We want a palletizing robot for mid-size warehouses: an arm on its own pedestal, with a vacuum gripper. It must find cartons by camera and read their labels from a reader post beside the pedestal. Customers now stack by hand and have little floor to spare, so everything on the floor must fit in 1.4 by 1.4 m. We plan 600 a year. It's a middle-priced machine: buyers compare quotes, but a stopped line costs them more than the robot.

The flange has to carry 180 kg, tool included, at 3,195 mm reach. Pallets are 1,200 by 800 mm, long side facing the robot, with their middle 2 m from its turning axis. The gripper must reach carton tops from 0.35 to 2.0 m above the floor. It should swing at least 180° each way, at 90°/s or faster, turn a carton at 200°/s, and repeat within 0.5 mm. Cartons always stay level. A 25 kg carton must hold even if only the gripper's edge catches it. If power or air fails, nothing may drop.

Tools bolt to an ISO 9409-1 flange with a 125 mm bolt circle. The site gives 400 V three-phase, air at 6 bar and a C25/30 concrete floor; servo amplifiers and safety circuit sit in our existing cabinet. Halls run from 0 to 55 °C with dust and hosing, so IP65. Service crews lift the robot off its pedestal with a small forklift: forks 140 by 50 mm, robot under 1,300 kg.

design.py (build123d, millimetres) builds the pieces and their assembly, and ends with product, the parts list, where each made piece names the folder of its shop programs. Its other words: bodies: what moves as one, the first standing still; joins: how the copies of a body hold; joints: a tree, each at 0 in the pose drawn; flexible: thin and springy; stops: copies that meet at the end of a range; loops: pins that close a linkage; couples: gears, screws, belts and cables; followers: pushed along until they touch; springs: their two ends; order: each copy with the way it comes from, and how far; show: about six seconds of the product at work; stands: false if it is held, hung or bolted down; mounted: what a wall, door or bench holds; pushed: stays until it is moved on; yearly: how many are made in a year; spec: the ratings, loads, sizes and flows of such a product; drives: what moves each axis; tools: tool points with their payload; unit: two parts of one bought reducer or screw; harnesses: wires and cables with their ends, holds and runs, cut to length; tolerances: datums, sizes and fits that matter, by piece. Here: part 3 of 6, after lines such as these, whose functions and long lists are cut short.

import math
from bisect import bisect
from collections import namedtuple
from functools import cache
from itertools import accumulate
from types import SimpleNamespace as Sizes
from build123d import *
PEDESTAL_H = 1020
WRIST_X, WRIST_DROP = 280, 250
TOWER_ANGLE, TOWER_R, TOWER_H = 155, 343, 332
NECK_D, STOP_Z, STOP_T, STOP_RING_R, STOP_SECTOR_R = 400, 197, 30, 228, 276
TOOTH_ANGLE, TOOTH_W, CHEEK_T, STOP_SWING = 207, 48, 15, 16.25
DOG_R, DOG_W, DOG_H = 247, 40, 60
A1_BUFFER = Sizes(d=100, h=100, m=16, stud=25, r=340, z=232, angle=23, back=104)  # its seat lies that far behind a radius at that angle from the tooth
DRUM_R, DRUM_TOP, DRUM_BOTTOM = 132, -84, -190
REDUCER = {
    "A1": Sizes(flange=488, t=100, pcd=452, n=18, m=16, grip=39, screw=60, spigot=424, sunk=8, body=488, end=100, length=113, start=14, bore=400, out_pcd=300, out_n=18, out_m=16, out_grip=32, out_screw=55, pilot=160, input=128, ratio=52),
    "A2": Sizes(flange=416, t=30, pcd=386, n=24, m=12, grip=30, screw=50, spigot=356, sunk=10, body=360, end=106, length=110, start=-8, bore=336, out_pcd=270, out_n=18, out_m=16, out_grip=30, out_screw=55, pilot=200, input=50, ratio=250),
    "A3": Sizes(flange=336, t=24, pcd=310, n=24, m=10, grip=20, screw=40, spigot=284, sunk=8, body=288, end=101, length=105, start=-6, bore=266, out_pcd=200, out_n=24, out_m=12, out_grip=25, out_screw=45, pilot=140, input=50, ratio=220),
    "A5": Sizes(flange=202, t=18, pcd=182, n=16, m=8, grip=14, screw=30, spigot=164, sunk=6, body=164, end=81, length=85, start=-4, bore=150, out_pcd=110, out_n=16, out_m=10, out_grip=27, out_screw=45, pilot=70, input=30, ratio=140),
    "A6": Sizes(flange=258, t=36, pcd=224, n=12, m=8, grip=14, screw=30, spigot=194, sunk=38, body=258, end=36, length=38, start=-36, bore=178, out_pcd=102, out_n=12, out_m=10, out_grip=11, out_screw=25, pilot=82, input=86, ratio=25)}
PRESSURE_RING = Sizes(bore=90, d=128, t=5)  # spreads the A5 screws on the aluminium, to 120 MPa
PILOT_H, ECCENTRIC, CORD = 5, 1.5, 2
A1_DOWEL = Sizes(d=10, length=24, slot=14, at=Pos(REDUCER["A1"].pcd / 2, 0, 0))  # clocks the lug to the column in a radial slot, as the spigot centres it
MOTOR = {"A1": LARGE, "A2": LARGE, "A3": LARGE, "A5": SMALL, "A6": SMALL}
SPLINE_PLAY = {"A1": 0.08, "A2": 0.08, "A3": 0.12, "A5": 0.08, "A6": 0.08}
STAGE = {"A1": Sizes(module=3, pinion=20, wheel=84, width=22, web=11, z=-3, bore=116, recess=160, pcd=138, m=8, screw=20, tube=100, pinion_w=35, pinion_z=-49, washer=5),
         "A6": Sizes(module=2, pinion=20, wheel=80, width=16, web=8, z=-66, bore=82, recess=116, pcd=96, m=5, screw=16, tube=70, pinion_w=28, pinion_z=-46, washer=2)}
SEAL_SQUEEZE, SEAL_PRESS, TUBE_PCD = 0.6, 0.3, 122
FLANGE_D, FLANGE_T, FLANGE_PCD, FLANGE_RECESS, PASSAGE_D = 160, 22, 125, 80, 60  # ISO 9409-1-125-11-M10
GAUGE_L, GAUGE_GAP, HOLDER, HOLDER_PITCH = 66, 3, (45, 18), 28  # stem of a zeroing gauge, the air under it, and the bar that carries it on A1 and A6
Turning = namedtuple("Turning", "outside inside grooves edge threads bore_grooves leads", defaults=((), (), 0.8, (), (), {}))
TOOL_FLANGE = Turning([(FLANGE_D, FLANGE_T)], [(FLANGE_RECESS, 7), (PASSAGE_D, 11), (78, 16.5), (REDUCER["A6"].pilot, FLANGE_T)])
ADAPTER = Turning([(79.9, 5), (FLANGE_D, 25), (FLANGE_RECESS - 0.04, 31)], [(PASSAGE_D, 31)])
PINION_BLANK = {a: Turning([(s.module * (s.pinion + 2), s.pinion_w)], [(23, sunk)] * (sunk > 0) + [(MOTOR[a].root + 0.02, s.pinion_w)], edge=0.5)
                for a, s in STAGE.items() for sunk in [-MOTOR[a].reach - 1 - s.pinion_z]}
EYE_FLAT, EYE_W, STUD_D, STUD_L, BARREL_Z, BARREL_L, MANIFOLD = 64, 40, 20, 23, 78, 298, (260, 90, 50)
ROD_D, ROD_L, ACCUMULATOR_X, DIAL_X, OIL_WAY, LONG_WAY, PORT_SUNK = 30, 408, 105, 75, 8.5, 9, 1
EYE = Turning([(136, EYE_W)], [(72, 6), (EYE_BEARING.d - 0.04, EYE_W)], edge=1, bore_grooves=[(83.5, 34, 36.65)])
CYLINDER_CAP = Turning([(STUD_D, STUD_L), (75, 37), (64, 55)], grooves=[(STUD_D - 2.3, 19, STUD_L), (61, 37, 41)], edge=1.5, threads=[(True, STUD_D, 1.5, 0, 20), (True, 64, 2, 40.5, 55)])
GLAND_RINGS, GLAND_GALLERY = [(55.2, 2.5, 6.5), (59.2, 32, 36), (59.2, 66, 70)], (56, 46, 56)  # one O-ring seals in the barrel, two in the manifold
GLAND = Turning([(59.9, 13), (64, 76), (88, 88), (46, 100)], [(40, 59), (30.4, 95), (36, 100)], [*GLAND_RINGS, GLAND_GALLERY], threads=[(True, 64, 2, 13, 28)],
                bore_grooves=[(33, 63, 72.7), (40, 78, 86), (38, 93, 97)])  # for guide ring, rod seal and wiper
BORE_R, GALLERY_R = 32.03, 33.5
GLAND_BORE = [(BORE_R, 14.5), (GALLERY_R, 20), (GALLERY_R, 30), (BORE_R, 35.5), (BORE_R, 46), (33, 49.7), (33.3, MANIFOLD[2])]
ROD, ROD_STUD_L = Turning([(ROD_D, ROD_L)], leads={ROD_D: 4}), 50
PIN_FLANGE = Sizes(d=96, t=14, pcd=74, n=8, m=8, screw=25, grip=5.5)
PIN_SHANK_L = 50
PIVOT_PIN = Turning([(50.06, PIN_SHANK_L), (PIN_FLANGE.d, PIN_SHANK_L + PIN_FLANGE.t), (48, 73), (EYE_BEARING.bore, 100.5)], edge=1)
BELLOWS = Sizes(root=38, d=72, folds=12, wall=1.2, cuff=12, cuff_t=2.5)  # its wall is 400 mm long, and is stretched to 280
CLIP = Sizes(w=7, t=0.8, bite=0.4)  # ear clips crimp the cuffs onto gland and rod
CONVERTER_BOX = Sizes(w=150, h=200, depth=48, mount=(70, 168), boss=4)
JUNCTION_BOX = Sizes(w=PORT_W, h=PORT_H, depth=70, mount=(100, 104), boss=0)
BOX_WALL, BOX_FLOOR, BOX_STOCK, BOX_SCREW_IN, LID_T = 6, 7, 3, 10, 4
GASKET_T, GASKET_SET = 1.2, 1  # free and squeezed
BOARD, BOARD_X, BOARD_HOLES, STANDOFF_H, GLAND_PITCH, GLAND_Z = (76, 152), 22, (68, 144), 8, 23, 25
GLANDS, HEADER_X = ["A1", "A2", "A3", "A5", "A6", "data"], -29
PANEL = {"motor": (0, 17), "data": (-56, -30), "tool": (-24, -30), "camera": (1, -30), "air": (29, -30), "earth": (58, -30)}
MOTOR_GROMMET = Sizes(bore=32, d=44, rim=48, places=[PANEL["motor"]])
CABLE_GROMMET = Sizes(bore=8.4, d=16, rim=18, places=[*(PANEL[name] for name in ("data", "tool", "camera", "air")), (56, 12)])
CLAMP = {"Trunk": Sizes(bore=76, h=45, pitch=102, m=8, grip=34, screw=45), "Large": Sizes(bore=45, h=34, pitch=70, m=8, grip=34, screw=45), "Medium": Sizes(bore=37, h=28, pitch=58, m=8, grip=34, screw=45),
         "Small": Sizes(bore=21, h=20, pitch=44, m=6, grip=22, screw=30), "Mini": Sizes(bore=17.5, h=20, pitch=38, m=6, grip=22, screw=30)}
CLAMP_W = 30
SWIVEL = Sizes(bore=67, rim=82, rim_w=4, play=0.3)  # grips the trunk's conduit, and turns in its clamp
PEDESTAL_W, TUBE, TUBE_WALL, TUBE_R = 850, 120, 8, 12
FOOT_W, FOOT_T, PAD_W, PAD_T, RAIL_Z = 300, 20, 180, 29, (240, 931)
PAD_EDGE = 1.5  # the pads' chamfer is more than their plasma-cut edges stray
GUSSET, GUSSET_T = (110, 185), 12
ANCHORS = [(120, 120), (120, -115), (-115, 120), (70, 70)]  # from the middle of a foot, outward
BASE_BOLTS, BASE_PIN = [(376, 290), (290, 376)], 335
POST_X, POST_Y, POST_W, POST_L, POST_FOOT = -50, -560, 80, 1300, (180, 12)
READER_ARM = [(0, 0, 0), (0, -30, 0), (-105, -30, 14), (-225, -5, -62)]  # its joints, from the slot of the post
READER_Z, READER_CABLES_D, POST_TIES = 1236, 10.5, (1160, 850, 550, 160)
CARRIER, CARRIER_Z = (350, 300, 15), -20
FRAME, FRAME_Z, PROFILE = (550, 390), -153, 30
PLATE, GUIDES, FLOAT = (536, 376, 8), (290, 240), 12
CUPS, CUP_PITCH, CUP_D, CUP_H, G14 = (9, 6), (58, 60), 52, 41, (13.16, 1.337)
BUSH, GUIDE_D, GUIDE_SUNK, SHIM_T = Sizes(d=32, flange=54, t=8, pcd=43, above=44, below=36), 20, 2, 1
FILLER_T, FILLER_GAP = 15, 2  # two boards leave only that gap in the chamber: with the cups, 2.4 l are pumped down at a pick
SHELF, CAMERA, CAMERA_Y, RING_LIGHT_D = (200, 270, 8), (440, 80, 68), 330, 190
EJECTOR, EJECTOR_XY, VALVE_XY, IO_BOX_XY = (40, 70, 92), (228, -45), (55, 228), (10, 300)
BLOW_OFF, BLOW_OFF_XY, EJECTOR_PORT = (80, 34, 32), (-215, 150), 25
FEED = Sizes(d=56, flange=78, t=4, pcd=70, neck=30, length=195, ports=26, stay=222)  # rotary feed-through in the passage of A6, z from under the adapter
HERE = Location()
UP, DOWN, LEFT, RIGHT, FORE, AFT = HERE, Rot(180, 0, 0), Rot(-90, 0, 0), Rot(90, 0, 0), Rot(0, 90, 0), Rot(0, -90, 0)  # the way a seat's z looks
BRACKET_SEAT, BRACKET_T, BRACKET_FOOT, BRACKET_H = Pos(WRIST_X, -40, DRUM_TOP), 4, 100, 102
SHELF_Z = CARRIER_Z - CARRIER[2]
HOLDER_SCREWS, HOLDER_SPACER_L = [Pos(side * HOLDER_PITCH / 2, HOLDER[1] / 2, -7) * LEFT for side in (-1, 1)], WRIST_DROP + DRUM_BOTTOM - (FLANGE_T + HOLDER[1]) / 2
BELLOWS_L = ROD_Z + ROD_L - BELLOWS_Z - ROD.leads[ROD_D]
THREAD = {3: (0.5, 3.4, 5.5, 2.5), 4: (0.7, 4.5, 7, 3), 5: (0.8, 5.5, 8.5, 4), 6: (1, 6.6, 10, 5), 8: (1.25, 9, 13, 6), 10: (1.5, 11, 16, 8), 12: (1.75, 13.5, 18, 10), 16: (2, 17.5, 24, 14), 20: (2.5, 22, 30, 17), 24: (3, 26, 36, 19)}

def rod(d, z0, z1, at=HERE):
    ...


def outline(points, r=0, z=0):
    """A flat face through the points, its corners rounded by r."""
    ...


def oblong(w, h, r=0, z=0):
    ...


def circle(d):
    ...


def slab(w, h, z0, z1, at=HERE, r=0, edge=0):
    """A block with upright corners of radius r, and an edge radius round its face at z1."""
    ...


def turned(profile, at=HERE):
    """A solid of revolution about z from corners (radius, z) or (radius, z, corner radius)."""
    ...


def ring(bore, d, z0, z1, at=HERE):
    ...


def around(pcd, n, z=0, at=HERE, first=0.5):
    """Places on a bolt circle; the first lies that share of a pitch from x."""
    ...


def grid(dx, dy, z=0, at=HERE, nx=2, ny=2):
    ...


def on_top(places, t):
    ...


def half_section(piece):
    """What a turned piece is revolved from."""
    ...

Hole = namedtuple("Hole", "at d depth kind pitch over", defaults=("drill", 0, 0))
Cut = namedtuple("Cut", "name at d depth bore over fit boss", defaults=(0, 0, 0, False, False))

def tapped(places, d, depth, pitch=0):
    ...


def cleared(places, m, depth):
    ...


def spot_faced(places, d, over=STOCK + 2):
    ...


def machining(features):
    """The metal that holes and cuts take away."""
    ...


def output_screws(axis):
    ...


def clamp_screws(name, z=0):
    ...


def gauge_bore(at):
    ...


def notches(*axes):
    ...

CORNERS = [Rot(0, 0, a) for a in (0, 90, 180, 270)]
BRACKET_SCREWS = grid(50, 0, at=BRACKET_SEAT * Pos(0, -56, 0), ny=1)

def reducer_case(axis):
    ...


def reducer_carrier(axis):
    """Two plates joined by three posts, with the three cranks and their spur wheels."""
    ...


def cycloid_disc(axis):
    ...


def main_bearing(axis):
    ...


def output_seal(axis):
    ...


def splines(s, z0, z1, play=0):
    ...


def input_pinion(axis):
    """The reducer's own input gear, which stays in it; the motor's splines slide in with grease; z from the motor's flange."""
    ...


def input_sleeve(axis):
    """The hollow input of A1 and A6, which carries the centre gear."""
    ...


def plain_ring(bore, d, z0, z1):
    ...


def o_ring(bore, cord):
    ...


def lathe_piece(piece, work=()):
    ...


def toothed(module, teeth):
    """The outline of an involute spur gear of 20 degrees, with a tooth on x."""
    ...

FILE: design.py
def motor_pinion(axis):
    g = STAGE[axis]
    with BuildPart() as pinion:
        revolve(half_section(PINION_BLANK[axis]), Axis.Z)
        extrude(toothed(g.module, g.pinion), amount=g.pinion_w + 1, both=True, mode=Mode.INTERSECT)
        add(splines(MOTOR[axis], 0, g.pinion_w, SPLINE_PLAY[axis]), mode=Mode.SUBTRACT)
    return pinion.part


A1_TUBE_WORK = cleared(around(TUBE_PCD, 4, at=DOWN), 6, 8)
FLANGE_PIN = Pos(FLANGE_PCD / 2, 0, 0)
FLANGE_SCREWS, FEED_SCREWS = around(FLANGE_PCD, 12, first=0)[1:], around(FEED.pcd, 4, at=DOWN)

FLANGE_WORK = [*tapped([at * DOWN for at in FLANGE_SCREWS], 10, FLANGE_T + 4), Hole(FLANGE_PIN * DOWN, 10, 12, "ream"), *cleared(output_screws("A6"), 10, FLANGE_T), *spot_faced(output_screws("A6"), 17, 12), *notches("A6")]
ADAPTER_WORK = [*cleared(on_top(FLANGE_SCREWS, 25), 10, 20), Hole(FLANGE_PIN * Pos(0, 0, 25), 10.2, 21), *tapped(FEED_SCREWS, 4, 10)]

# A plate is cut from sheet: its outline with the openings, its thickness, the holes that are drilled afterwards, and the chamfer round both its faces.
Plate, EDGE_BREAK = namedtuple("Plate", "face t work edge", defaults=((), 0)), 0.5


def pierced(face, *holes):
    """The face less round holes (diameter, places)."""
    return face.cut(*(circle(d).moved(at) for d, places in holes for at in places)).face()


def flat_piece(plate):
    with BuildPart() as part:
        extrude(plate.face, amount=plate.t, dir=(0, 0, 1))
        if plate.edge:
            chamfer([edge for face in part.faces().filter_by(Plane.XY) for edge in face.outer_wire().edges()], plate.edge)
        if plate.work:
            add(machining(plate.work), mode=Mode.SUBTRACT)
    return part.part


def stop_ring_face():
    """A ring with its tooth on x, widened from there to the notch for the dog."""
    dog, root, tip = TOWER_ANGLE - TOOTH_ANGLE, A1_BUFFER.r - A1_BUFFER.d / 2, A1_BUFFER.r + A1_BUFFER.d / 2
    fan = [(0, 0), (NECK_D / 2, dog - 55), (STOP_SECTOR_R + 6, dog - 12), (2 * STOP_SECTOR_R, dog / 2), (STOP_SECTOR_R + 6, 12), (NECK_D / 2, 55)]
    sector = circle(2 * STOP_SECTOR_R) & outline([(r * math.cos(math.radians(a)), r * math.sin(math.radians(a))) for r, a in fan])
    flank = [(STOP_RING_R, TOOTH_W / 2 + 50), (root, TOOTH_W / 2), (tip, TOOTH_W / 2)]
    with BuildSketch() as plan:
        add([circle(2 * STOP_RING_R), sector, outline([*((x, -y) for x, y in flank), *flank[::-1]])])
        add([circle(NECK_D + 2), oblong(2 * STOP_T, DOG_W + 3).moved(Rot(0, 0, dog) * Pos(DOG_R + STOP_T, 0, 0))], mode=Mode.SUBTRACT)
    return plan.face()


STOP_RING, STOP_DOG, STOP_CHEEK = Plate(stop_ring_face(), STOP_T), Plate(oblong(DOG_H, DOG_W), STOP_T), Plate(circle(A1_BUFFER.d), CHEEK_T)
PRESSURE_PLATE = Plate(pierced(circle(PRESSURE_RING.d), (PRESSURE_RING.bore, [HERE]), (10.5, around(REDUCER["A5"].out_pcd, REDUCER["A5"].out_n))), PRESSURE_RING.t)
HOLDER_WORK = [*gauge_bore(HERE), *cleared(HOLDER_SCREWS, 6, HOLDER[1])]


def stop_buffer(s):
    with BuildPart() as buffer:
        add(turned([(0, -s.stud), (s.m / 2, -s.stud), (s.m / 2, 0), (s.d / 2, 0), (s.d / 2, s.h, 9), (0, s.h)]))
    return buffer.part


def hexagon(across, z0, z1, at=HERE):
    return Solid.extrude(outline([(across / math.sqrt(3) * math.cos(k * math.pi / 3), across / math.sqrt(3) * math.sin(k * math.pi / 3)) for k in range(6)], z=z0), (0, 0, z1 - z0)).moved(at)


def make_zeroing_gauge():
    with BuildPart() as gauge:  # a spring keeps the feeler drawn in, until the zeroing tool takes the cap's place and pushes it 6 mm out
        add([turned([(0, -GAUGE_L), (2, 1.5 - GAUGE_L), (4, 1.5 - GAUGE_L), (4, -10), (5, -10), (5, 0), (0, 0)]), hexagon(17, 0, 6), turned([(0, 6), (8, 6), (8, 16, 2), (0, 16)])])
    return gauge.part


def make_gauge_holder():
    with BuildPart() as holder:
        Box(*HOLDER, GAUGE_L, align=(Align.CENTER, Align.CENTER, Align.MAX))
        add(machining(HOLDER_WORK), mode=Mode.SUBTRACT)
    return holder.part


def screw_plug(d, length, collar, key):
    with BuildPart() as plug:  # DIN 908
        add([rod(d, -length, 0), rod(collar, 0, 3)])
        add(hexagon(key, -3, 3), mode=Mode.SUBTRACT)
    return plug.part


@cache
def cap_screw(m, length):
    _, _, head, key = THREAD[m]
    with BuildPart() as screw:
        add(turned([(0, -length), (m / 2 - 0.6, -length), (m / 2, 0.6 - length), (m / 2, 0), (head / 2, 0), (head / 2, 0.9 * m), (head * 0.44, m), (0, m)]))
        add(hexagon(key, 0.45 * m, m), mode=Mode.SUBTRACT)
    return screw.part


def hexagon_bolt(m, length, across, height):
    with BuildPart() as bolt:
        add([rod(m, -length, 0), hexagon(across, 0, height)])
    return bolt.part


def hexagon_nut(d, across, height=4):
    with BuildPart() as nut:
        add(hexagon(across, 0, height))
        add(rod(d, 0, height), mode=Mode.SUBTRACT)
    return nut.part


def plain_rod(d, z0, z1):
    with BuildPart() as piece:
        add(rod(d, z0, z1))
        chamfer(piece.edges().filter_by(GeomType.CIRCLE), 0.6)
    return piece.part


# ======== Counterbalancer
EYE_SEAT, NIPPLE_SEAT = Pos(EYE_FLAT, 0, EYE_W / 2) * FORE, Pos(1 - EYE.outside[0][0] / 2, 0, EYE_W / 2) * AFT
EYE_WORK = [Cut("seat of the stud", EYE_SEAT, 80, over=6), *tapped([EYE_SEAT], STUD_D, 30, 1.5), *spot_faced([NIPPLE_SEAT], 12, 2), Hole(NIPPLE_SEAT, 5, 28), *tapped([NIPPLE_SEAT], 6, 8)]
# The room behind the piston is vented through the rim of the cap's collar, so that the plug clears the eye at whatever angle the cap comes tight
VENT_R, VENT_Z = 26, 30
VENT_SEAT = Pos(0, PORT_SUNK - CYLINDER_CAP.outside[1][0] / 2, VENT_Z) * RIGHT
CAP_WORK = [*spot_faced([VENT_SEAT], 10, 2), *tapped([VENT_SEAT], 5, 8), Hole(Pos(0, -VENT_R, CYLINDER_CAP.outside[-1][1]), 4, CYLINDER_CAP.outside[-1][1] - VENT_Z)]
GLAND_WORK = [*(Hole(Pos(0, 0, sum(GLAND_GALLERY[1:]) / 2) * way * Pos(0, 0, 32), OIL_WAY, 14) for way in (FORE, AFT)), *(Hole(at, 8, 7) for at in around(68, 2, GLAND.outside[2][1], first=0))]  # oil ways, and holes for a pin spanner
PIVOT_PIN_WORK, PIN_SCREWS = tapped([Pos(0, 0, PIVOT_PIN.outside[-1][1])], 12, 30), around(PIN_FLANGE.pcd, PIN_FLANGE.n, PIN_SHANK_L + PIN_FLANGE.grip)
PIN_FLANGE_WORK = [*cleared(PIN_SCREWS, PIN_FLANGE.m, PIN_FLANGE.grip), *spot_faced(PIN_SCREWS, 16, PIN_FLANGE.t - PIN_FLANGE.grip + 1)]
ROD_WORK = [*tapped([DOWN], 16, 33), *tapped([Pos(0, 0, ROD_L)], STUD_D, ROD_STUD_L - STUD_L + 3, 1.5)]
PIVOT_WASHER = Plate(pierced(circle(48), (13.5, [HERE])), 8)
# The ports are to ISO 9974: each has a spot face for its sealing ring, cut in one set-up with its thread.
MANIFOLD_ENDS = [Pos(0, 0, MANIFOLD[2] / 2) * way * Pos(0, 0, MANIFOLD[0] / 2 - PORT_SUNK) for way in (AFT, FORE)]
ACCUMULATOR_SEATS = grid(2 * ACCUMULATOR_X, 0, -PORT_SUNK, DOWN, ny=1)
DIAL_SEAT = Pos(-DIAL_X, PORT_SUNK - MANIFOLD[1] / 2, MANIFOLD[2] / 2) * RIGHT  # the gauge lies on the outer side, clear of the link arm when that runs into its buffer
SMALL_PORTS = [*MANIFOLD_ENDS, DIAL_SEAT]
MANIFOLD_WORK = [Cut("gland bore", DOWN, 2 * BORE_R, MANIFOLD[2] + 0.5, fit=True), *spot_faced(SMALL_PORTS, 22, 2), *tapped(SMALL_PORTS, 10, 10, 1), *spot_faced(ACCUMULATOR_SEATS, 30, 2), *tapped(ACCUMULATOR_SEATS, 18, 15, 1.5),
                 *(Hole(at, LONG_WAY, 99) for at in MANIFOLD_ENDS), *(Hole(at, OIL_WAY, 25) for at in ACCUMULATOR_SEATS), Hole(DIAL_SEAT, OIL_WAY, MANIFOLD[1] / 2)]


def make_manifold():
    with BuildPart() as manifold:
        Box(*MANIFOLD, align=(Align.CENTER, Align.CENTER, Align.MIN))
        add(turned([(0, GLAND_BORE[0][1]), *GLAND_BORE, (0, MANIFOLD[2])]), mode=Mode.SUBTRACT)
        add(machining(MANIFOLD_WORK), mode=Mode.SUBTRACT)
    return manifold.part


def make_bursting_plug():
    with BuildPart() as plug:  # the disc lies between its bore and the vents in its head
        add([rod(10, -8, 0), hexagon(17, 0, 14)])
        add([rod(5, -8, 4), rod(5, 4.3, 11), rod(3, -10, 10, Pos(0, 0, 9) * LEFT)], mode=Mode.SUBTRACT)
    return plug.part


GREASE_NIPPLE_D = 6  # thread, major diameter
GREASE_NIPPLE_DEEP = 5.5  # length of the thread
GREASE_NIPPLE_AF = 7  # hexagon, across flats
GREASE_NIPPLE_BODY = 3  # height of the hexagon
GREASE_NIPPLE_ANGLE = 0  # the head's lean from the thread's axis
GREASE_NIPPLE_Z = 3  # height at which the head's axis leaves the thread's
GREASE_NIPPLE_OUT = 0  # along the head's axis to its foot
GREASE_NIPPLE_HEAD = 6.5  # diameter of the head's bead, which the coupler grips


def make_grease_nipple():
    lean = math.radians(GREASE_NIPPLE_ANGLE)
    along = (math.sin(lean), 0, math.cos(lean))
    with BuildPart() as nipple:
        Cylinder(GREASE_NIPPLE_D / 2, GREASE_NIPPLE_DEEP, align=(Align.CENTER, Align.CENTER, Align.MAX))
        chamfer(nipple.edges().group_by(Axis.Z)[0], 0.6)
        with BuildSketch():
            RegularPolygon(GREASE_NIPPLE_AF / 2, 6, major_radius=False, rotation=30)  # a flat faces +x
        extrude(amount=GREASE_NIPPLE_BODY)
        with BuildSketch(Plane(origin=(0, 0, GREASE_NIPPLE_Z), x_dir=(along[2], 0, -along[0]), z_dir=(0, -1, 0))):  # half the head
            f = GREASE_NIPPLE_OUT
            Polygon((0, 0), (3, 0), (3, f), (2.45, f + 1.4), (2.45, f + 2.8), (GREASE_NIPPLE_HEAD / 2, f + 3.8), (GREASE_NIPPLE_HEAD / 2, f + 4.9), (1.6, f + 7.5), (0, f + 7.5), align=None)
        revolve(axis=Axis((0, 0, GREASE_NIPPLE_Z), along))
        with Locations(Plane(origin=(0, 0, GREASE_NIPPLE_Z), x_dir=(along[2], 0, -along[0]), z_dir=along).offset(GREASE_NIPPLE_OUT + 7.5)):
            Cylinder(1, 1, mode=Mode.SUBTRACT)
            with Locations((0, 0, -0.9)):
                Sphere(0.9)  # the ball that closes it
        with Locations((0, 0, -GREASE_NIPPLE_DEEP)):
            Cylinder(1.25, GREASE_NIPPLE_DEEP + GREASE_NIPPLE_Z, align=(Align.CENTER, Align.CENTER, Align.MIN), mode=Mode.SUBTRACT)
    return nipple.part


def make_eye_circlip():
    with BuildPart() as clip:
        with BuildSketch():
            Circle(EYE.bore_grooves[0][0] / 2)
            with Locations((1.5, 0)):
                Circle(36.3, mode=Mode.SUBTRACT)
            with PolarLocations(36.5, 2, -14, 56):
                Circle(4.5)
                Circle(1.5, mode=Mode.SUBTRACT)
            Polygon((0, 0), (50, -7), (50, 7), align=None, mode=Mode.SUBTRACT)
        extrude(amount=2.5)
    return clip.part


def make_rod_wiper():
    r, (groove, z0, z1) = ROD_D / 2, GLAND.bore_grooves[2]
    with BuildPart() as wiper:
        add(turned([(r + 0.6, 0), (groove / 2, 0), (groove / 2, z1 - z0), (r + 3, z1 - z0), (r + 0.6, 7), (r - 0.4, 7), (r + 0.6, 3)]))
    return wiper.part


def make_accumulator():
    with BuildPart() as vessel:
        add([rod(18, -12, 0), rod(24, 0, 3), hexagon(41, 3, 16), turned([(0, 16), (22, 16), (64, 44, 50), (64, 142, 50), (20, 172), (16, 184, 2), (0, 184)])])
        add(turned([(0, -12), (4, -12), (4, 28), (20, 28), (54, 52, 40), (54, 134, 40), (18, 160), (0, 160)]), mode=Mode.SUBTRACT)
    return vessel.part


def make_pressure_gauge():
    with BuildPart() as gauge:
        add([rod(10, -8, 0), hexagon(14, 0, 16), turned([(0, -12), (31.5, -12, 3), (31.5, 16), (28, 16), (28, 14), (0, 14)], Pos(0, 0, 28))])
    return gauge.part


ROD_SEAL_ID = 30  # rod diameter
ROD_SEAL_OD = 40  # groove diameter
ROD_SEAL_H = 7  # height of the seal


def make_rod_seal():
    r, w = ROD_SEAL_ID / 2, (ROD_SEAL_OD - ROD_SEAL_ID) / 2
    m = r + w / 2
    with BuildPart() as seal:
        with BuildSketch(Plane.XZ):
            with BuildLine():  # heel, outer lip, the open U, inner lip; the flanks stand back behind the lips
                Polyline((m, 0.55 * ROD_SEAL_H), (m - 0.2 * w, ROD_SEAL_H), (r + 0.12 * w, ROD_SEAL_H), (r, 0.82 * ROD_SEAL_H), (r + 0.05 * w, 0.4 * ROD_SEAL_H), (r + 0.02 * w, 0.06 * ROD_SEAL_H), (r + 0.07 * w, 0),
                         (r + 0.93 * w, 0), (r + 0.98 * w, 0.06 * ROD_SEAL_H), (r + 0.95 * w, 0.4 * ROD_SEAL_H), (r + w, 0.82 * ROD_SEAL_H), (r + 0.88 * w, ROD_SEAL_H), (m + 0.2 * w, ROD_SEAL_H), (m, 0.55 * ROD_SEAL_H))
            make_face()
            fillet(vertices().sort_by(lambda v: abs(v.X - m) + abs(v.Z - 0.55 * ROD_SEAL_H))[0], 0.1 * w)
        revolve(axis=Axis.Z)
    return seal.part


def make_filling_coupling():
    with BuildPart() as coupling:
        add([rod(10, -8, 0), hexagon(17, 0, 8), rod(16, 8, 16), turned([(0, 16), (10, 16), (10, 37, 2), (0, 37)])])
    return coupling.part


def make_vent_plug():
    with BuildPart() as plug:
        add([rod(5, -5, 0), hexagon(8, 0, 4)])
    return plug.part


def make_rod_bellows():
    s, nose, end = BELLOWS, GLAND.outside[-1][0] / 2, BELLOWS_L - BELLOWS.cuff
    folds = [((s.d if k % 2 else s.root) / 2, s.cuff + (end - s.cuff) * k / (2 * s.folds)) for k in range(1, 2 * s.folds)]
    across = s.wall * math.dist(*folds[:2]) / (folds[1][1] - folds[0][1])
    with BuildPart() as bellows:
        add(turned([(nose, 0), (nose + s.cuff_t, 0), (nose + s.cuff_t, s.cuff), *folds, (ROD_D / 2 + s.cuff_t, end), (ROD_D / 2 + s.cuff_t, BELLOWS_L), (ROD_D / 2, BELLOWS_L), (ROD_D / 2, end),
                    *((r - across, z) for r, z in folds[::-1]), (nose, s.cuff)]))
    return bellows.part


def ear_clip(seat):
    bore = seat + 2 * (BELLOWS.cuff_t - CLIP.bite)
    with BuildPart() as clip:
        with BuildSketch():
            Circle(bore / 2 + CLIP.t)
            with Locations((0, bore / 2 + 1.5)):
                RectangleRounded(8, 4, 1)
            Circle(bore / 2, mode=Mode.SUBTRACT)
        extrude(amount=CLIP.w / 2, both=True)
    return clip.part


def make_gland_clip():
    return ear_clip(GLAND.outside[-1][0])


def make_rod_clip():
    return ear_clip(ROD_D)


# ======== Boxes, connectors and clamps
def lid_screws(box, z=0, at=HERE):
    return grid(box.w - 2 * BOX_SCREW_IN, box.h - 2 * BOX_SCREW_IN, z, at)


def box_skin(box):
    lean = box.depth * 0.03
    return Solid.make_loft([oblong(box.w - 2 * k, box.h - 2 * k, 10, z).outer_wire() for k, z in ((lean, -BOX_STOCK), (0, box.depth + BOX_STOCK))], ruled=True)


def box_core(box):
    """The room inside, with a boss in each corner and under each pillar of the board."""
    top, lean = box.depth + BOX_STOCK, box.depth * 0.03
    room = Solid.make_loft([oblong(box.w - 2 * (BOX_WALL + k), box.h - 2 * (BOX_WALL + k), 6, z).outer_wire() for k, z in ((lean, BOX_FLOOR), (0, top))], ruled=True)
    pillars = [turned([(0, -box.boss - 1), (6.5, -box.boss - 1), (5.5, 2), (0, 2)], at) for at in STANDOFFS if box.boss]
    return room.fillet(3, room.edges().group_by(Axis.Z)[0]).cut(*pillars, *(turned([(0, 0), (8 + lean, 0), (7.5, top + 1), (0, top + 1)], at) for at in lid_screws(box)))


def box_work(box):
    size, rim = round(math.hypot(box.w, box.h)), Pos(0, 0, box.depth)
    mounts = grid(*box.mount, BOX_FLOOR - 1)
    return [Cut("back", DOWN, size, over=4), Cut("rim", rim, size, bore=90, over=4), *tapped(lid_screws(box, at=rim), 5, 14), *cleared(mounts, 6, BOX_FLOOR + 3), *spot_faced(mounts, 12, 2)]


GLAND_SEATS = [at * AFT for at in grid(0, GLAND_PITCH, GLAND_Z, Pos(1.5 - CONVERTER_BOX.w / 2, 0, 0), 1, len(GLANDS))]
STANDOFFS = grid(*BOARD_HOLES, BOX_FLOOR + CONVERTER_BOX.boss, Pos(BOARD_X, 0, 0))
CONVERTER_BOX_WORK = [*box_work(CONVERTER_BOX), *spot_faced(GLAND_SEATS, 22, 3), *tapped(GLAND_SEATS, 16, 10, 1.5), *spot_faced(STANDOFFS, 12, 3), *tapped(STANDOFFS, 3, 6)]
JUNCTION_BOX_WORK = [*box_work(JUNCTION_BOX), *(Hole(Pos(*xy, BOX_FLOOR), s.d, BOX_FLOOR + 0.5, "flat", over=1) for s in (MOTOR_GROMMET, CABLE_GROMMET) for xy in s.places)]


def cast_box(box, work):
    with BuildPart() as part:
        add(box_skin(box))
        add(box_core(box), mode=Mode.SUBTRACT)
        add(machining(work), mode=Mode.SUBTRACT)
    return part.part


def lid(box, *holes):
    return Plate(pierced(oblong(box.w, box.h, 10), (5.5, lid_screws(box)), *holes), LID_T)


def gasket(box):
    a, b, cut = box.w / 2 - BOX_WALL, box.h / 2 - BOX_WALL, 18
    opening = outline([(a, b - cut), (a - cut, b), (cut - a, b), (-a, b - cut), (-a, cut - b), (cut - a, -b), (a - cut, -b), (a, cut - b)], 3)
    return Plate((lid(box).face - opening).face(), GASKET_T)


PANEL_HOLE = {"data": 25, "tool": 16, "camera": 16, "air": 20, "earth": 8}
CONVERTER_LID, CONVERTER_GASKET, JUNCTION_GASKET = lid(CONVERTER_BOX), gasket(CONVERTER_BOX), gasket(JUNCTION_BOX)
MOTOR_CUT_OUT, MOTOR_SOCKET_HOLES = (112, 35), (130, 32)  # heavy-duty bulkhead housing, size 24 B
MOTOR_SOCKET_SCREWS = grid(*MOTOR_SOCKET_HOLES, LID_T, Pos(*PANEL["motor"], 0))
PANEL_FACE = lid(JUNCTION_BOX, *((d + 0.4, [Pos(*PANEL[name], 0)]) for name, d in PANEL_HOLE.items())).face - oblong(*MOTOR_CUT_OUT, 3).moved(Pos(*PANEL["motor"], 0))
CONNECTOR_PANEL = Plate(PANEL_FACE.face(), LID_T, tapped(MOTOR_SOCKET_SCREWS, 4, LID_T + 2))


DATA_PINS = {1: "+24V", 4: "GND", 2: "TX_P", 5: "TX_N", 3: "RX_P", 6: "RX_N"}  # six ways against the resolvers' eight, so that their plugs can't be swapped


def resolver_pins(axis):
    return {1: f"{axis}_EXC_P", 5: f"{axis}_EXC_N", 2: f"{axis}_SIN_P", 6: f"{axis}_SIN_N", 3: f"{axis}_COS_P", 7: f"{axis}_COS_N", 4: f"{axis}_TEMP", 8: "GND"}


def make_converter_board():
    with BuildPart() as board:
        with BuildSketch():
            Rectangle(*BOARD)
            with GridLocations(*BOARD_HOLES, 2, 2):
                Circle(1.6, mode=Mode.SUBTRACT)
            for name, at in zip(GLANDS, grid(0, GLAND_PITCH, 0, Pos(HEADER_X - 4.32, 0, 0), 1, len(GLANDS))):
                with Locations(at), GridLocations(0, 4.7, 1, 1 if name == "data" else 2):
                    Circle(1.5, mode=Mode.SUBTRACT)  # pegs of the Micro-Fit headers
        extrude(amount=1.6)
    return board.part


def make_standoff():
    with BuildPart() as standoff:
        add([hexagon(5.5, 0, STANDOFF_H), rod(3, -5, 0)])
        add(rod(3, STANDOFF_H - 5.5, STANDOFF_H), mode=Mode.SUBTRACT)
    return standoff.part


def make_cable_gland():
    with BuildPart() as gland:
        add([rod(16, -6, 0), hexagon(18, 0, 3), rod(16, 3, 8), hexagon(18, 8, 17), turned([(0, 17), (8.5, 17), (6, 21), (0, 21)])])
        add(rod(7, -6, 21), mode=Mode.SUBTRACT)
    return gland.part


def grommet(s):
    with BuildPart() as part:  # drawn as opened by its cables, with one hole for them all
        add([ring(s.bore, s.d, 0, BOX_FLOOR), ring(s.bore, s.rim, -3, 0), ring(s.bore, s.rim, BOX_FLOOR, BOX_FLOOR + 3)])
    return part.part


def make_motor_connector():
    with BuildPart() as socket:
        add([slab(140, 45, 0, 6, r=5), slab(120, 43, 6, 29, r=6), *(rod(6, -27, 27, Pos(x, 0, 20) * LEFT) for x in (-37, 37))])
        add([slab(*MOTOR_CUT_OUT, 18, 29, r=3), *(rod(4.5, 0, 6, at) for at in grid(*MOTOR_SOCKET_HOLES))], mode=Mode.SUBTRACT)
    return socket.part


def bulkhead(d, across, height, bore, behind=12):
    """A socket or fitting that passes through the panel, with its collar on z = 0."""
    with BuildPart() as fitting:
        add([rod(d, -behind, height), hexagon(across, 0, 5)])
        if bore:
            add(rod(bore, 6, height), mode=Mode.SUBTRACT)
    return fitting.part


def make_earth_screw():
    with BuildPart() as screw:
        add([rod(8, -12, 0), rod(18, 0, 1.6), hexagon(13, 1.6, 7)])
    return screw.part


def conduit_clamp(s):
    with BuildPart() as clamp:  # its two halves are drawn as one; they are closed when the cables lie in them
        add([slab(CLAMP_W, s.pitch + 2 * s.m + 2, 0, s.grip, r=4), rod(s.pitch - THREAD[s.m][2] - 1, -CLAMP_W / 2, CLAMP_W / 2, Pos(0, 0, s.h) * FORE)])
        add([rod(s.bore, -CLAMP_W, CLAMP_W, Pos(0, 0, s.h) * FORE), *(rod(THREAD[s.m][1], 0, s.grip, at) for at in grid(0, s.pitch, nx=1))], mode=Mode.SUBTRACT)
    return clamp.part


def make_trunk_swivel_ring():
    s, half = SWIVEL, CLAMP_W / 2 + SWIVEL.play
    with BuildPart() as swivel:  # in two halves, like its clamp
        add([ring(s.bore, CLAMP["Trunk"].bore - s.play, -half, half), *(ring(s.bore, s.rim, side * half, side * (half + s.rim_w)) for side in (-1, 1))])
    return swivel.part


BRACKET_CLAMP_HOLES = [BRACKET_SEAT.inverse() * at for at in clamp_screws("passage") + clamp_screws("side")]
# A shoulder screw in the feed-through's stator stands loose in an upright slot, and so takes only its drag; the key reaches it through the other leg
STAY_SEAT, STAY_SLOT = Pos(0, -BRACKET_T, FEED.stay - ADAPTER.outside[1][1] - WRIST_DROP - DRUM_TOP) * RIGHT, (9, 20, 2)
BRACKET_WORK = [*cleared(BRACKET_CLAMP_HOLES, 8, BRACKET_T), *cleared([BRACKET_SEAT.inverse() * at * Pos(0, 0, BRACKET_T) for at in BRACKET_SCREWS], 6, BRACKET_T),
                Hole(STAY_SEAT * Pos(0, 0, BRACKET_FOOT - BRACKET_T), 12, BRACKET_T + 1)]
BRACKET_W = 80


def make_hose_bracket():
    t = BRACKET_T
    with BuildPart() as bracket:
        with BuildSketch(Plane.YZ):
            for inset, mode in ((0, Mode.ADD), (t, Mode.SUBTRACT)):
                with Locations((-BRACKET_FOOT / 2, inset)):
                    RectangleRounded(BRACKET_FOOT - 2 * inset, 2 * BRACKET_H, 2 * t - inset, align=(Align.CENTER, Align.MIN), mode=mode)
            Rectangle(4 * BRACKET_FOOT, 2 * BRACKET_H, mode=Mode.INTERSECT)
        extrude(amount=BRACKET_W / 2, both=True)
        extrude(oblong(*STAY_SLOT).moved(STAY_SEAT), amount=t, both=True, mode=Mode.SUBTRACT)
        add(machining(BRACKET_WORK), mode=Mode.SUBTRACT)
    return bracket.part


# ======== Pedestal (MAG welded) and sensor post
LEG_XY, LEG_L, RAIL_L, PAD_XY = (PEDESTAL_W - TUBE) / 2, PEDESTAL_H - FOOT_T - PAD_T, PEDESTAL_W - 2 * TUBE, (PEDESTAL_W - PAD_W) / 2
FOOT_TOOLING = cleared([Pos(k - TUBE / 2, k - TUBE / 2, FOOT_T) for k in (-35, 35)], 8, FOOT_T)  # under the leg
FOOT_PLATE = Plate(pierced(oblong(FOOT_W, FOOT_W, 12), (20, [Pos(x, y, 0) for x, y in ANCHORS])), FOOT_T, FOOT_TOOLING, EDGE_BREAK)
GUSSET_PLATE = Plate(outline([(12, 0), (GUSSET[0], 0), (GUSSET[0], 12), (10, GUSSET[1]), (0, GUSSET[1]), (0, 12)]), GUSSET_T)
TOP_PAD = Plate(oblong(PAD_W, PAD_W, TUBE_R), PAD_T, [*tapped([Pos(x - PAD_XY, y - PAD_XY, PAD_T) for x, y in BASE_BOLTS], 24, PAD_T + 7), Hole(Pos(BASE_PIN - PAD_XY, BASE_PIN - PAD_XY, PAD_T), 20, 20, "ream")], PAD_EDGE)


def vent(length):
    return [Hole(Pos(-TUBE / 2, 0, length / 2) * AFT, 6, TUBE_WALL + 1)]  # lets the air out while welding


def square_tube(length):
    with BuildPart() as tube:
        with BuildSketch():
            RectangleRounded(TUBE, TUBE, TUBE_R)
            RectangleRounded(TUBE - 2 * TUBE_WALL, TUBE - 2 * TUBE_WALL, TUBE_R - TUBE_WALL, mode=Mode.SUBTRACT)
        extrude(amount=length)
        add(machining(vent(length)), mode=Mode.SUBTRACT)
    return tube.part


def make_round_locating_pin():
    with BuildPart() as pin:
        add(turned([(0, 0), (9.4, 0), (10.025, 1), (10.025, 20), (9.95, 20), (9.95, 40), (8, 45), (0, 45)]))
    return pin.part


def make_flattened_pin():
    with BuildPart() as pin:
        add(make_round_locating_pin())
        add([Solid.extrude(outline([(2.5, 11), (6.5, 0), (2.5, -11), (11, -11), (11, 11)], z=22), (0, 0, 24)).moved(c) for c in CORNERS[::2]], mode=Mode.SUBTRACT)
    return pin.part


def slotted(side, slots, depth, width):
    """The corners of a square profile with T-slots of 8 mm at those places on each side."""
    h = side / 2
    half = [(h, 4), (h - 2.5, 4), (h - 2.5, width / 2), (h - depth + 3.5, width / 2), (h - depth, width / 2 - 3.5)]
    edge = [(h, 1.5 - h), *(p for y in slots for p in [(a, y - b) for a, b in half] + [(a, y + b) for a, b in half[::-1]]), (h, h - 1.5)]
    return [(x * c - y * s, x * s + y * c) for c, s in ((1, 0), (0, 1), (-1, 0), (0, -1)) for x, y in edge]


POST_SECTION, POST_HOLLOW = slotted(POST_W, (-20, 20), 12, 20), [(35, 7), (13, 7), (7, 13), (7, 35), (-7, 35), (-7, 13), (-13, 7), (-35, 7), (-35, -7), (-13, -7), (-7, -13), (-7, -35), (7, -35), (7, -13), (13, -7), (35, -7)]
POST_WORK = tapped(grid(40, 40, at=DOWN), 8, 20)
POST_ANCHORS = grid(POST_FOOT[0] - 44, 0, ny=1)
POST_PLATE = Plate(pierced(oblong(POST_FOOT[0], 110, 10), (18, POST_ANCHORS)), POST_FOOT[1], [*cleared(grid(40, 40, at=DOWN), 8, POST_FOOT[1]), *spot_faced(grid(40, 40, -8.5, DOWN), 15, 9)])


def make_sensor_post():
    with BuildPart() as post:
        extrude((outline(POST_SECTION) - outline(POST_HOLLOW)).face(), amount=POST_L, dir=(0, 0, 1))
        add(machining(POST_WORK), mode=Mode.SUBTRACT)
    return post.part


def make_post_cap():
    with BuildPart() as cap:
        add([slab(POST_W, POST_W, 0, 4, r=3, edge=1), Solid.extrude(outline(POST_HOLLOW), (0, 0, -8))])
    return cap.part


def make_post_tie():
    with BuildPart() as tie:
        with BuildSketch():
            for band, mode in ((1.3, Mode.ADD), (0, Mode.SUBTRACT)):
                h, front = POST_W / 2 + band, -POST_W / 2 - READER_CABLES_D - 0.4 - band
                Polygon((h, -h), (h, h), (-h, h), (-h, -h), (-3, front), (3, front), align=None, mode=mode)
            with Locations((POST_W / 2 + 3.5, -POST_W / 2 + 6)):
                Rectangle(6, 8)  # its head
        extrude(amount=2.4, both=True)
    return tie.part


def make_slot_nut():
    with BuildPart() as nut:
        Box(16, 22, 6, align=(Align.CENTER, Align.CENTER, Align.MAX))
        Cylinder(4, 14, mode=Mode.SUBTRACT)
    return nut.part


def make_reader_arm():
    """A jointed arm: stud and collar at the post, two ball joints, and an elbow that one knob locks."""
    _, first, elbow, last = map(Vector, READER_ARM)
    with BuildPart() as arm:
        add([rod(8, -9, 0, RIGHT), rod(26, 0, 8, RIGHT), rod(10, 8, 30, RIGHT)])
        for a, b in ((first, elbow), (last, elbow)):
            add(turned([(0, -14), (13, -14, 6), (13, 26, 3), (7, 34), (7, (b - a).length), (0, (b - a).length)], Location(Plane(a, z_dir=b - a))))
        add(turned([(0, -14), (18, -14, 3), (18, 14), (6, 14), (6, 20), (20, 22), (20, 34, 4), (0, 34)], Pos(elbow) * RIGHT))
        add([rod(12, 0, 30, Pos(last) * AFT), rod(6, 30, 38, Pos(last) * AFT)])
    return arm.part


READER_MOUNT, READER_SOCKETS = FORE, [Pos(-48, 0, 14), Pos(-22, 0, 14)]


def make_code_reader():
    with BuildPart() as reader:
        add([slab(66, 56, 14, -88, Pos(-33, 0, 0), 8, 6), rod(40, 0, 8, Pos(-66, 0, -50) * AFT), *(rod(12, 0, 10, at) for at in READER_SOCKETS)])
        add(rod(6, 0, -10, READER_MOUNT), mode=Mode.SUBTRACT)
    return reader.part


# ======== Gripper
FRAME_SECTION = slotted(PROFILE, (0,), 9, 15)
FRAME_SCREWS = {"long": (FRAME[0] - PROFILE, 5, 116), "short": (FRAME[1] - PROFILE, 3, 120)}  # middle length, count and pitch
FRAME_SIDES = {"long": [c * Pos(0, (FRAME[1] - PROFILE) / 2, 0) for c in CORNERS[::2]], "short": [c * Pos(0, (FRAME[0] - PROFILE) / 2, 0) for c in CORNERS[1::2]]}
PROFILE_HOLES = {side: grid(pitch, 0, nx=n, ny=1) for side, (_, n, pitch) in FRAME_SCREWS.items()}
PROFILE_WORK = {side: cleared([at * Pos(0, 0, PROFILE / 2 - 9) for at in places], 6, PROFILE - 18) for side, places in PROFILE_HOLES.items()}
RIM_SCREWS = [Pos((side * at).position) for name, sides in FRAME_SIDES.items() for side in sides for at in PROFILE_HOLES[name]]
LID_Z, CUP_PLATE_Z = FRAME_Z + PROFILE / 2 + GASKET_SET, FRAME_Z - PROFILE / 2 - GASKET_SET - PLATE[2]
GUIDE_Z = LID_Z + PLATE[2]
GUIDE_TOP = CARRIER_Z + BUSH.above
GUIDE_L = GUIDE_TOP - GUIDE_Z + GUIDE_SUNK

SPRING_D, SPRING_WIRE, SPRING_L = 28, 2.5, CARRIER_Z - BUSH.below - SHIM_T - GUIDE_Z
GUIDE_POST, GUIDE_WORK = Turning([(GUIDE_D - 0.05, GUIDE_L)], edge=1), tapped([DOWN, Pos(0, 0, GUIDE_L)], 8, 22)  # g6 with its chrome
FLOAT_STOPS = grid(GUIDES[0], 0, ny=1)
CUP_PLACES = grid(*CUP_PITCH, nx=CUPS[0], ny=CUPS[1])
BUSH_SCREWS = [at for bush in grid(*GUIDES) for at in around(BUSH.pcd, 4, at=bush)]
SHELF_Y = CAMERA_Y + CAMERA[1] / 2 - SHELF[1] / 2
SHELF_SCREWS, CAMERA_SCREWS = grid(150, 24, at=Pos(0, 124, 0)), grid(170, 44, at=Pos(0, CAMERA_Y, 0))
VALVE_SCREWS, IO_BOX_SCREWS = grid(40, 0, at=Pos(*VALVE_XY, 0), ny=1), grid(80, 0, at=Pos(*IO_BOX_XY, 0) * Pos(0, -22, 0), ny=1)


CARRIER_PLATE = Plate(pierced(oblong(*CARRIER[:2], 12), (80.2, [HERE]), (BUSH.d + 1, grid(*GUIDES))), CARRIER[2],
                      [*cleared(on_top(FLANGE_SCREWS, CARRIER[2]), 10, CARRIER[2]), Hole(FLANGE_PIN * Pos(0, 0, CARRIER[2]), 10.2, 10.5),
                       *tapped(on_top(BUSH_SCREWS, CARRIER[2]), 5, CARRIER[2] + 2), *tapped(on_top(SHELF_SCREWS, CARRIER[2]), 6, CARRIER[2] + 2), *tapped(on_top(FLOAT_STOPS, CARRIER[2]), 8, CARRIER[2] + 3)], EDGE_BREAK)
POST_SEATS = [Hole(at, GUIDE_D, GUIDE_SUNK, "flat") for at in grid(*GUIDES, PLATE[2])]
CHAMBER_LID = Plate(pierced(oblong(*PLATE[:2], 4), (9, grid(*GUIDES))), PLATE[2],
                    [*POST_SEATS, *tapped(on_top(RIM_SCREWS, PLATE[2]), 6, PLATE[2] + 2), *tapped([Pos(*EJECTOR_XY, PLATE[2])], EJECTOR_PORT, PLATE[2] + 3, 1.5), *tapped([Pos(*BLOW_OFF_XY, PLATE[2])], G14[0], PLATE[2] + 3, G14[1])], EDGE_BREAK)
CHAMBER_FILLER = Plate(pierced(oblong(*(side - 2 * (PROFILE + FILLER_GAP) for side in FRAME), 4), (22, grid(*GUIDES)), (70, [Pos(*EJECTOR_XY, 0)]), (16, [Pos(*BLOW_OFF_XY, 0)])), FILLER_T)
CUP_PLATE = Plate(pierced(oblong(*PLATE[:2], 4), (8.4, grid(*GUIDES))), PLATE[2], [*cleared(on_top(RIM_SCREWS, PLATE[2]), 6, PLATE[2]), *tapped(on_top(CUP_PLACES, PLATE[2]), G14[0], PLATE[2] + 3, G14[1])], EDGE_BREAK)  # G1/4
GUIDE_WASHER = Plate(pierced(circle(34), (8.4, [HERE])), 5)  # hangs the load on the end of the bush
CHAMBER_GASKET = Plate(pierced((oblong(FRAME[0] - 6, FRAME[1] - 6, 4) - oblong(FRAME[0] - 2 * PROFILE, FRAME[1] - 2 * PROFILE, 2)).face(), (6.6, RIM_SCREWS)), GASKET_T)
CAMERA_SHELF = Plate(oblong(*SHELF[:2], 8).moved(Pos(0, SHELF_Y, 0)), SHELF[2],
                     [*cleared(on_top(SHELF_SCREWS + CAMERA_SCREWS + VALVE_SCREWS + IO_BOX_SCREWS, SHELF[2]), 6, SHELF[2]), *tapped([Pos(at.position.X, at.position.Y, SHELF[2]) for at in clamp_screws("shelf")], 6, SHELF[2] + 2)], EDGE_BREAK)


def frame_profile(side):
    length = FRAME_SCREWS[side][0]
    with BuildPart() as profile:
        extrude(outline(FRAME_SECTION).moved(FORE), amount=length / 2 + PROFILE, both=True)
        extrude(outline([(0, -length / 2), (length, length / 2), (-length, length / 2)]), amount=PROFILE, both=True, mode=Mode.INTERSECT)  # the mitres
        add(machining(PROFILE_WORK[side]), mode=Mode.SUBTRACT)
    return profile.part


def make_guide_bush():
    with BuildPart() as bush:
        add([ring(GUIDE_D + 0.05, BUSH.d, -BUSH.below, BUSH.above), ring(BUSH.d, BUSH.flange, 0, BUSH.t)])  # the balls that touch the post are not drawn
        add([rod(5.5, 0, BUSH.t, at) for at in around(BUSH.pcd, 4)], mode=Mode.SUBTRACT)
    return bush.part


def make_float_stop():
    with BuildPart() as stop:
        add([rod(8, 0, 14), hexagon(13, GUIDE_Z + FLOAT - SHELF_Z, 0)])
    return stop.part


def make_cup_fitting():
    with BuildPart() as fitting:
        add([rod(G14[0], 0, 8), hexagon(17, -6, 0), rod(11, -11, -6)])
        add(rod(6, -11, 8), mode=Mode.SUBTRACT)
    return fitting.part


def make_suction_cup():
    fold, r = (CUP_H - 4) / 2.6, CUP_D / 2
    outside = [(9, -6), (9, -10), *(p for k in (0, 1) for p in ((r - 4, -10 - fold * (k + 0.22)), (r - 1, -10 - fold * (k + 0.5)), (r - 4, -10 - fold * (k + 0.78)), (r - 11, -10 - fold * (k + 1)))), (r, -6 - CUP_H)]
    inside = [(r - 3, -6 - CUP_H), *(p for k in (1, 0) for p in ((r - 15, -10 - fold * (k + 1)), (r - 4, -10 - fold * (k + 0.5)))), (5.5, -11), (5.5, -6)]
    with BuildPart() as cup:
        add(turned(outside + inside))
    return cup.part


CAMERA_SOCKETS = {"power": Pos(-150, 0, 0), "net": Pos(-185, -CAMERA[1] / 2, -50) * RIGHT, "light": Pos(185, -CAMERA[1] / 2, -50) * RIGHT}


def make_camera():
    """A stereo camera, hung by its top on z = 0."""
    w, d, h = CAMERA
    with BuildPart() as camera:
        add([slab(w, d, 0, -h, r=6, edge=3), *(rod(12, 0, 10, at) for at in CAMERA_SOCKETS.values())])
        add(Solid.extrude(outline([(-100, 0), (-55, -50), (55, -50), (100, 0)], 3), (0, 0, -3)).moved(Pos(0, d / 2, 0) * RIGHT))  # the projector's cover
        add([*(rod(6, 0, -14, Pos(0, -CAMERA_Y, 0) * at) for at in CAMERA_SCREWS), *(rod(44, -h, 3 - h, at) for at in grid(170, 0, nx=3, ny=1)), *(rod(5, -h, 12 - h, at) for at in LIGHT_SCREWS)], mode=Mode.SUBTRACT)
    return camera.part


LIGHT_SCREWS, LIGHT_LEAD = grid(RING_LIGHT_D - 30, 0, ny=1), Rot(0, 0, -50) * Pos(RING_LIGHT_D / 2 + 8, 0, -9) * FORE


def make_ring_light():
    with BuildPart() as light:
        add(rod(9, -10, 0, LIGHT_LEAD))
        add(turned([(62, 0), (RING_LIGHT_D / 2, 0), (RING_LIGHT_D / 2, -22), (RING_LIGHT_D / 2 - 3, -22), (RING_LIGHT_D / 2 - 3, -16), (65, -16), (65, -22), (62, -22)]))
        add([turned([(0, 0), (2.75, 0), (2.75, -8), (5, -8), (5, -17), (0, -17)], at) for at in LIGHT_SCREWS], mode=Mode.SUBTRACT)
    return light.part


def make_ring_light_diffuser():
    with BuildPart() as diffuser:
        add(ring(130, RING_LIGHT_D - 6, -22, -16))
        add([rod(10, -22, -16, at) for at in LIGHT_SCREWS], mode=Mode.SUBTRACT)
    return diffuser.part


EJECTOR_INLET, SWITCH_SEAT = Pos(0, 20, EJECTOR[2]), Pos(0, -EJECTOR[1] / 2, 52) * RIGHT
VALVE_OUTLETS, VALVE_INLET, VALVE_SOCKET = [Pos(18, 0, 52), Pos(-14, 0, 52) * Rot(0, 0, 185)], Pos(35, 0, 30) * FORE, Pos(-85, 0, 24) * AFT  # to the ejector, and to blow off
IO_SOCKETS = {"trunk": Pos(-55, -14, 18) * AFT, "valve": Pos(-55, 14, 42) * AFT, "camera": Pos(-30, 10, 58), "switch": Pos(55, -10, 44) * FORE}


def make_ejector():
    with BuildPart() as ejector:
        add([slab(*EJECTOR[:2], 0, EJECTOR[2], r=3), rod(EJECTOR_PORT, -8, 0)])
        add([rod(18, -8, 60), rod(G14[0], 0, -11, EJECTOR_INLET), rod(G14[0], 0, -11, SWITCH_SEAT), rod(6, -11, -58, SWITCH_SEAT), rod(4, -11, -40, EJECTOR_INLET)], mode=Mode.SUBTRACT)
    return ejector.part


SWITCH_SOCKET = Pos(0, 28, 36) * LEFT


def make_vacuum_switch():
    with BuildPart() as switch:
        add([rod(G14[0], -9, 0), hexagon(19, 0, 12), slab(32, 56, 12, 60, r=4, edge=2), rod(12, 0, 10, SWITCH_SOCKET)])
    return switch.part


ELBOW_MOUTH = Pos(26, 0, 18) * FORE


def make_hose_elbow():
    with BuildPart() as elbow:
        add([rod(G14[0], -9, 0), hexagon(17, 0, 7), turned([(0, 7), (8.5, 7), (8.5, 28, 5), (0, 28)]), rod(16, 0, -26, ELBOW_MOUTH)])
        add([rod(6, -9, 20), rod(6, 0, -26, ELBOW_MOUTH)], mode=Mode.SUBTRACT)
    return elbow.part


def make_solenoid_valve():
    with BuildPart() as valve:
        add([slab(70, 34, 0, 52, r=3), slab(50, 30, 6, 42, Pos(-60, 0, 0), 3), ring(6, 18, 0, 18, VALVE_INLET), rod(12, 0, 10, VALVE_SOCKET)])
        add([*(rod(G14[0], 0, -11, at) for at in VALVE_OUTLETS), *(rod(6, 0, 14, Pos(*VALVE_XY, 0).inverse() * at) for at in VALVE_SCREWS)], mode=Mode.SUBTRACT)
    return valve.part


BLOW_OFF_INLET = Pos(0, 0, BLOW_OFF[2] + 14)


def make_blow_off_valve():
    with BuildPart() as valve:
        add([slab(*BLOW_OFF[:2], 0, BLOW_OFF[2], r=3, edge=2), rod(G14[0], -8, 0), rod(16, -14, 0, BLOW_OFF_INLET), rod(14, 0, 8, Pos(-22, BLOW_OFF[1] / 2, BLOW_OFF[2] / 2) * LEFT)])
        add(rod(6, -8, BLOW_OFF_INLET.position.Z), mode=Mode.SUBTRACT)
    return valve.part


FEED_PORTS = dict(zip(("air", "net", "bus"), around(FEED.ports, 3, first=0.75)))
FEED_STAY, STAY = Pos(0, 1 - FEED.d / 2, FEED.stay) * RIGHT, Sizes(d=8, length=25, m=6, thread=11, head=13, head_h=5.5, key=4)  # ISO 7379


def feed_bearings(play=0):
    """The two ball bearings by which the rotor carries the stator."""
    return [rod(42 + 2 * play, z - play, z + 7 + play) for z in (FEED.neck + 6, FEED.length - 28)]


def make_feed_through_rotor():
    s, pilot = FEED, PASSAGE_D / 2 - 0.1
    with BuildPart() as rotor:
        add(turned([(0, -s.t), (s.flange / 2, -s.t), (s.flange / 2, 0), (pilot, 0), (pilot, 4), (s.d / 2, 6), (s.d / 2, s.neck), (15, s.neck), (15, s.length - 15), (0, s.length - 15)]))
        add(feed_bearings())
        add([rod(12, -s.t - 6, -s.t, at) for at in FEED_PORTS.values()])
        add([rod(THREAD[4][1], 0, s.t, at) for at in FEED_SCREWS], mode=Mode.SUBTRACT)
    return rotor.part


def make_feed_through_stator():
    s = FEED
    with BuildPart() as stator:
        add(turned([(15.03, s.neck + 0.1), (s.d / 2, s.neck + 0.1), (s.d / 2, s.length), (0, s.length), (0, s.length - 14.9), (15.03, s.length - 14.9)]))
        add([slab(14, STAY.thread, s.length, s.stay + 9, Pos(0, FEED_STAY.position.Y + STAY.thread / 2, 0)), *(rod(12, s.length, s.length + 4, at) for at in FEED_PORTS.values())])
        add([rod(STAY.m, 0, -STAY.thread, FEED_STAY), *feed_bearings(0.03)], mode=Mode.SUBTRACT)
    return stator.part


def make_stay_screw_with_thread_lock():
    s, top = STAY, STAY.length + STAY.head_h
    with BuildPart() as screw:
        add([rod(s.m, -s.thread, 0), rod(s.d, 0, s.length), rod(s.head, s.length, top)])
        add(hexagon(s.key, top - 3.3, top), mode=Mode.SUBTRACT)
    return screw.part


def make_io_box():
    with BuildPart() as box:
        add([slab(110, 64, 0, 58, r=5, edge=3), *(rod(12, 0, 10, at) for at in IO_SOCKETS.values())])
        add([rod(6, 0, 14, Pos(*IO_BOX_XY, 0).inverse() * at) for at in IO_BOX_SCREWS], mode=Mode.SUBTRACT)
    return box.part


# ======== One function a piece
def make_foot_plate():
    return flat_piece(FOOT_PLATE)


def make_pedestal_leg():
    return square_tube(LEG_L)


def make_pedestal_rail():
    return square_tube(RAIL_L)


def make_gusset():
    return flat_piece(GUSSET_PLATE)


def make_top_pad():
    return flat_piece(TOP_PAD)


def make_anchor_rod():
    return plain_rod(16, -70, 0)


def make_anchor_washer():
    return plain_ring(17, 30, 0, 3)


def make_anchor_nut():
    return hexagon_nut(16, 24, 14.8)


def make_base_washer():
    return plain_ring(25, 44, 0, 4)


def make_base_bolt():
    return hexagon_bolt(24, 60, 36, 15)


def make_tool_flange():
    return lathe_piece(TOOL_FLANGE, FLANGE_WORK)


def make_a1_reducer_case():
    return reducer_case("A1")


def make_a1_reducer_carrier():
    return reducer_carrier("A1")


def make_a1_cycloid_disc():
    return cycloid_disc("A1")


def make_a1_main_bearing():
    return main_bearing("A1")


def make_a1_output_seal():
    return output_seal("A1")


def make_a1_reducer_input():
    return input_sleeve("A1")


def make_a1_case_o_ring():
    return o_ring(REDUCER["A1"].spigot, CORD)


def make_a1_dowel():
    return plain_rod(A1_DOWEL.d, 0, A1_DOWEL.length)


def make_a2_reducer_case():
    return reducer_case("A2")


def make_a2_reducer_carrier():
    return reducer_carrier("A2")


def make_a2_cycloid_disc():
    return cycloid_disc("A2")


def make_a2_main_bearing():
    return main_bearing("A2")


def make_a2_output_seal():
    return output_seal("A2")


def make_a2_reducer_input():
    return input_pinion("A2")


def make_a2_case_o_ring():
    return o_ring(REDUCER["A2"].spigot, CORD)


def make_a3_reducer_case():
    return reducer_case("A3")


def make_a3_reducer_carrier():
    return reducer_carrier("A3")


def make_a3_cycloid_disc():
    return cycloid_disc("A3")


def make_a3_main_bearing():
    return main_bearing("A3")


def make_a3_output_seal():
    return output_seal("A3")


def make_a3_reducer_input():
    return input_pinion("A3")
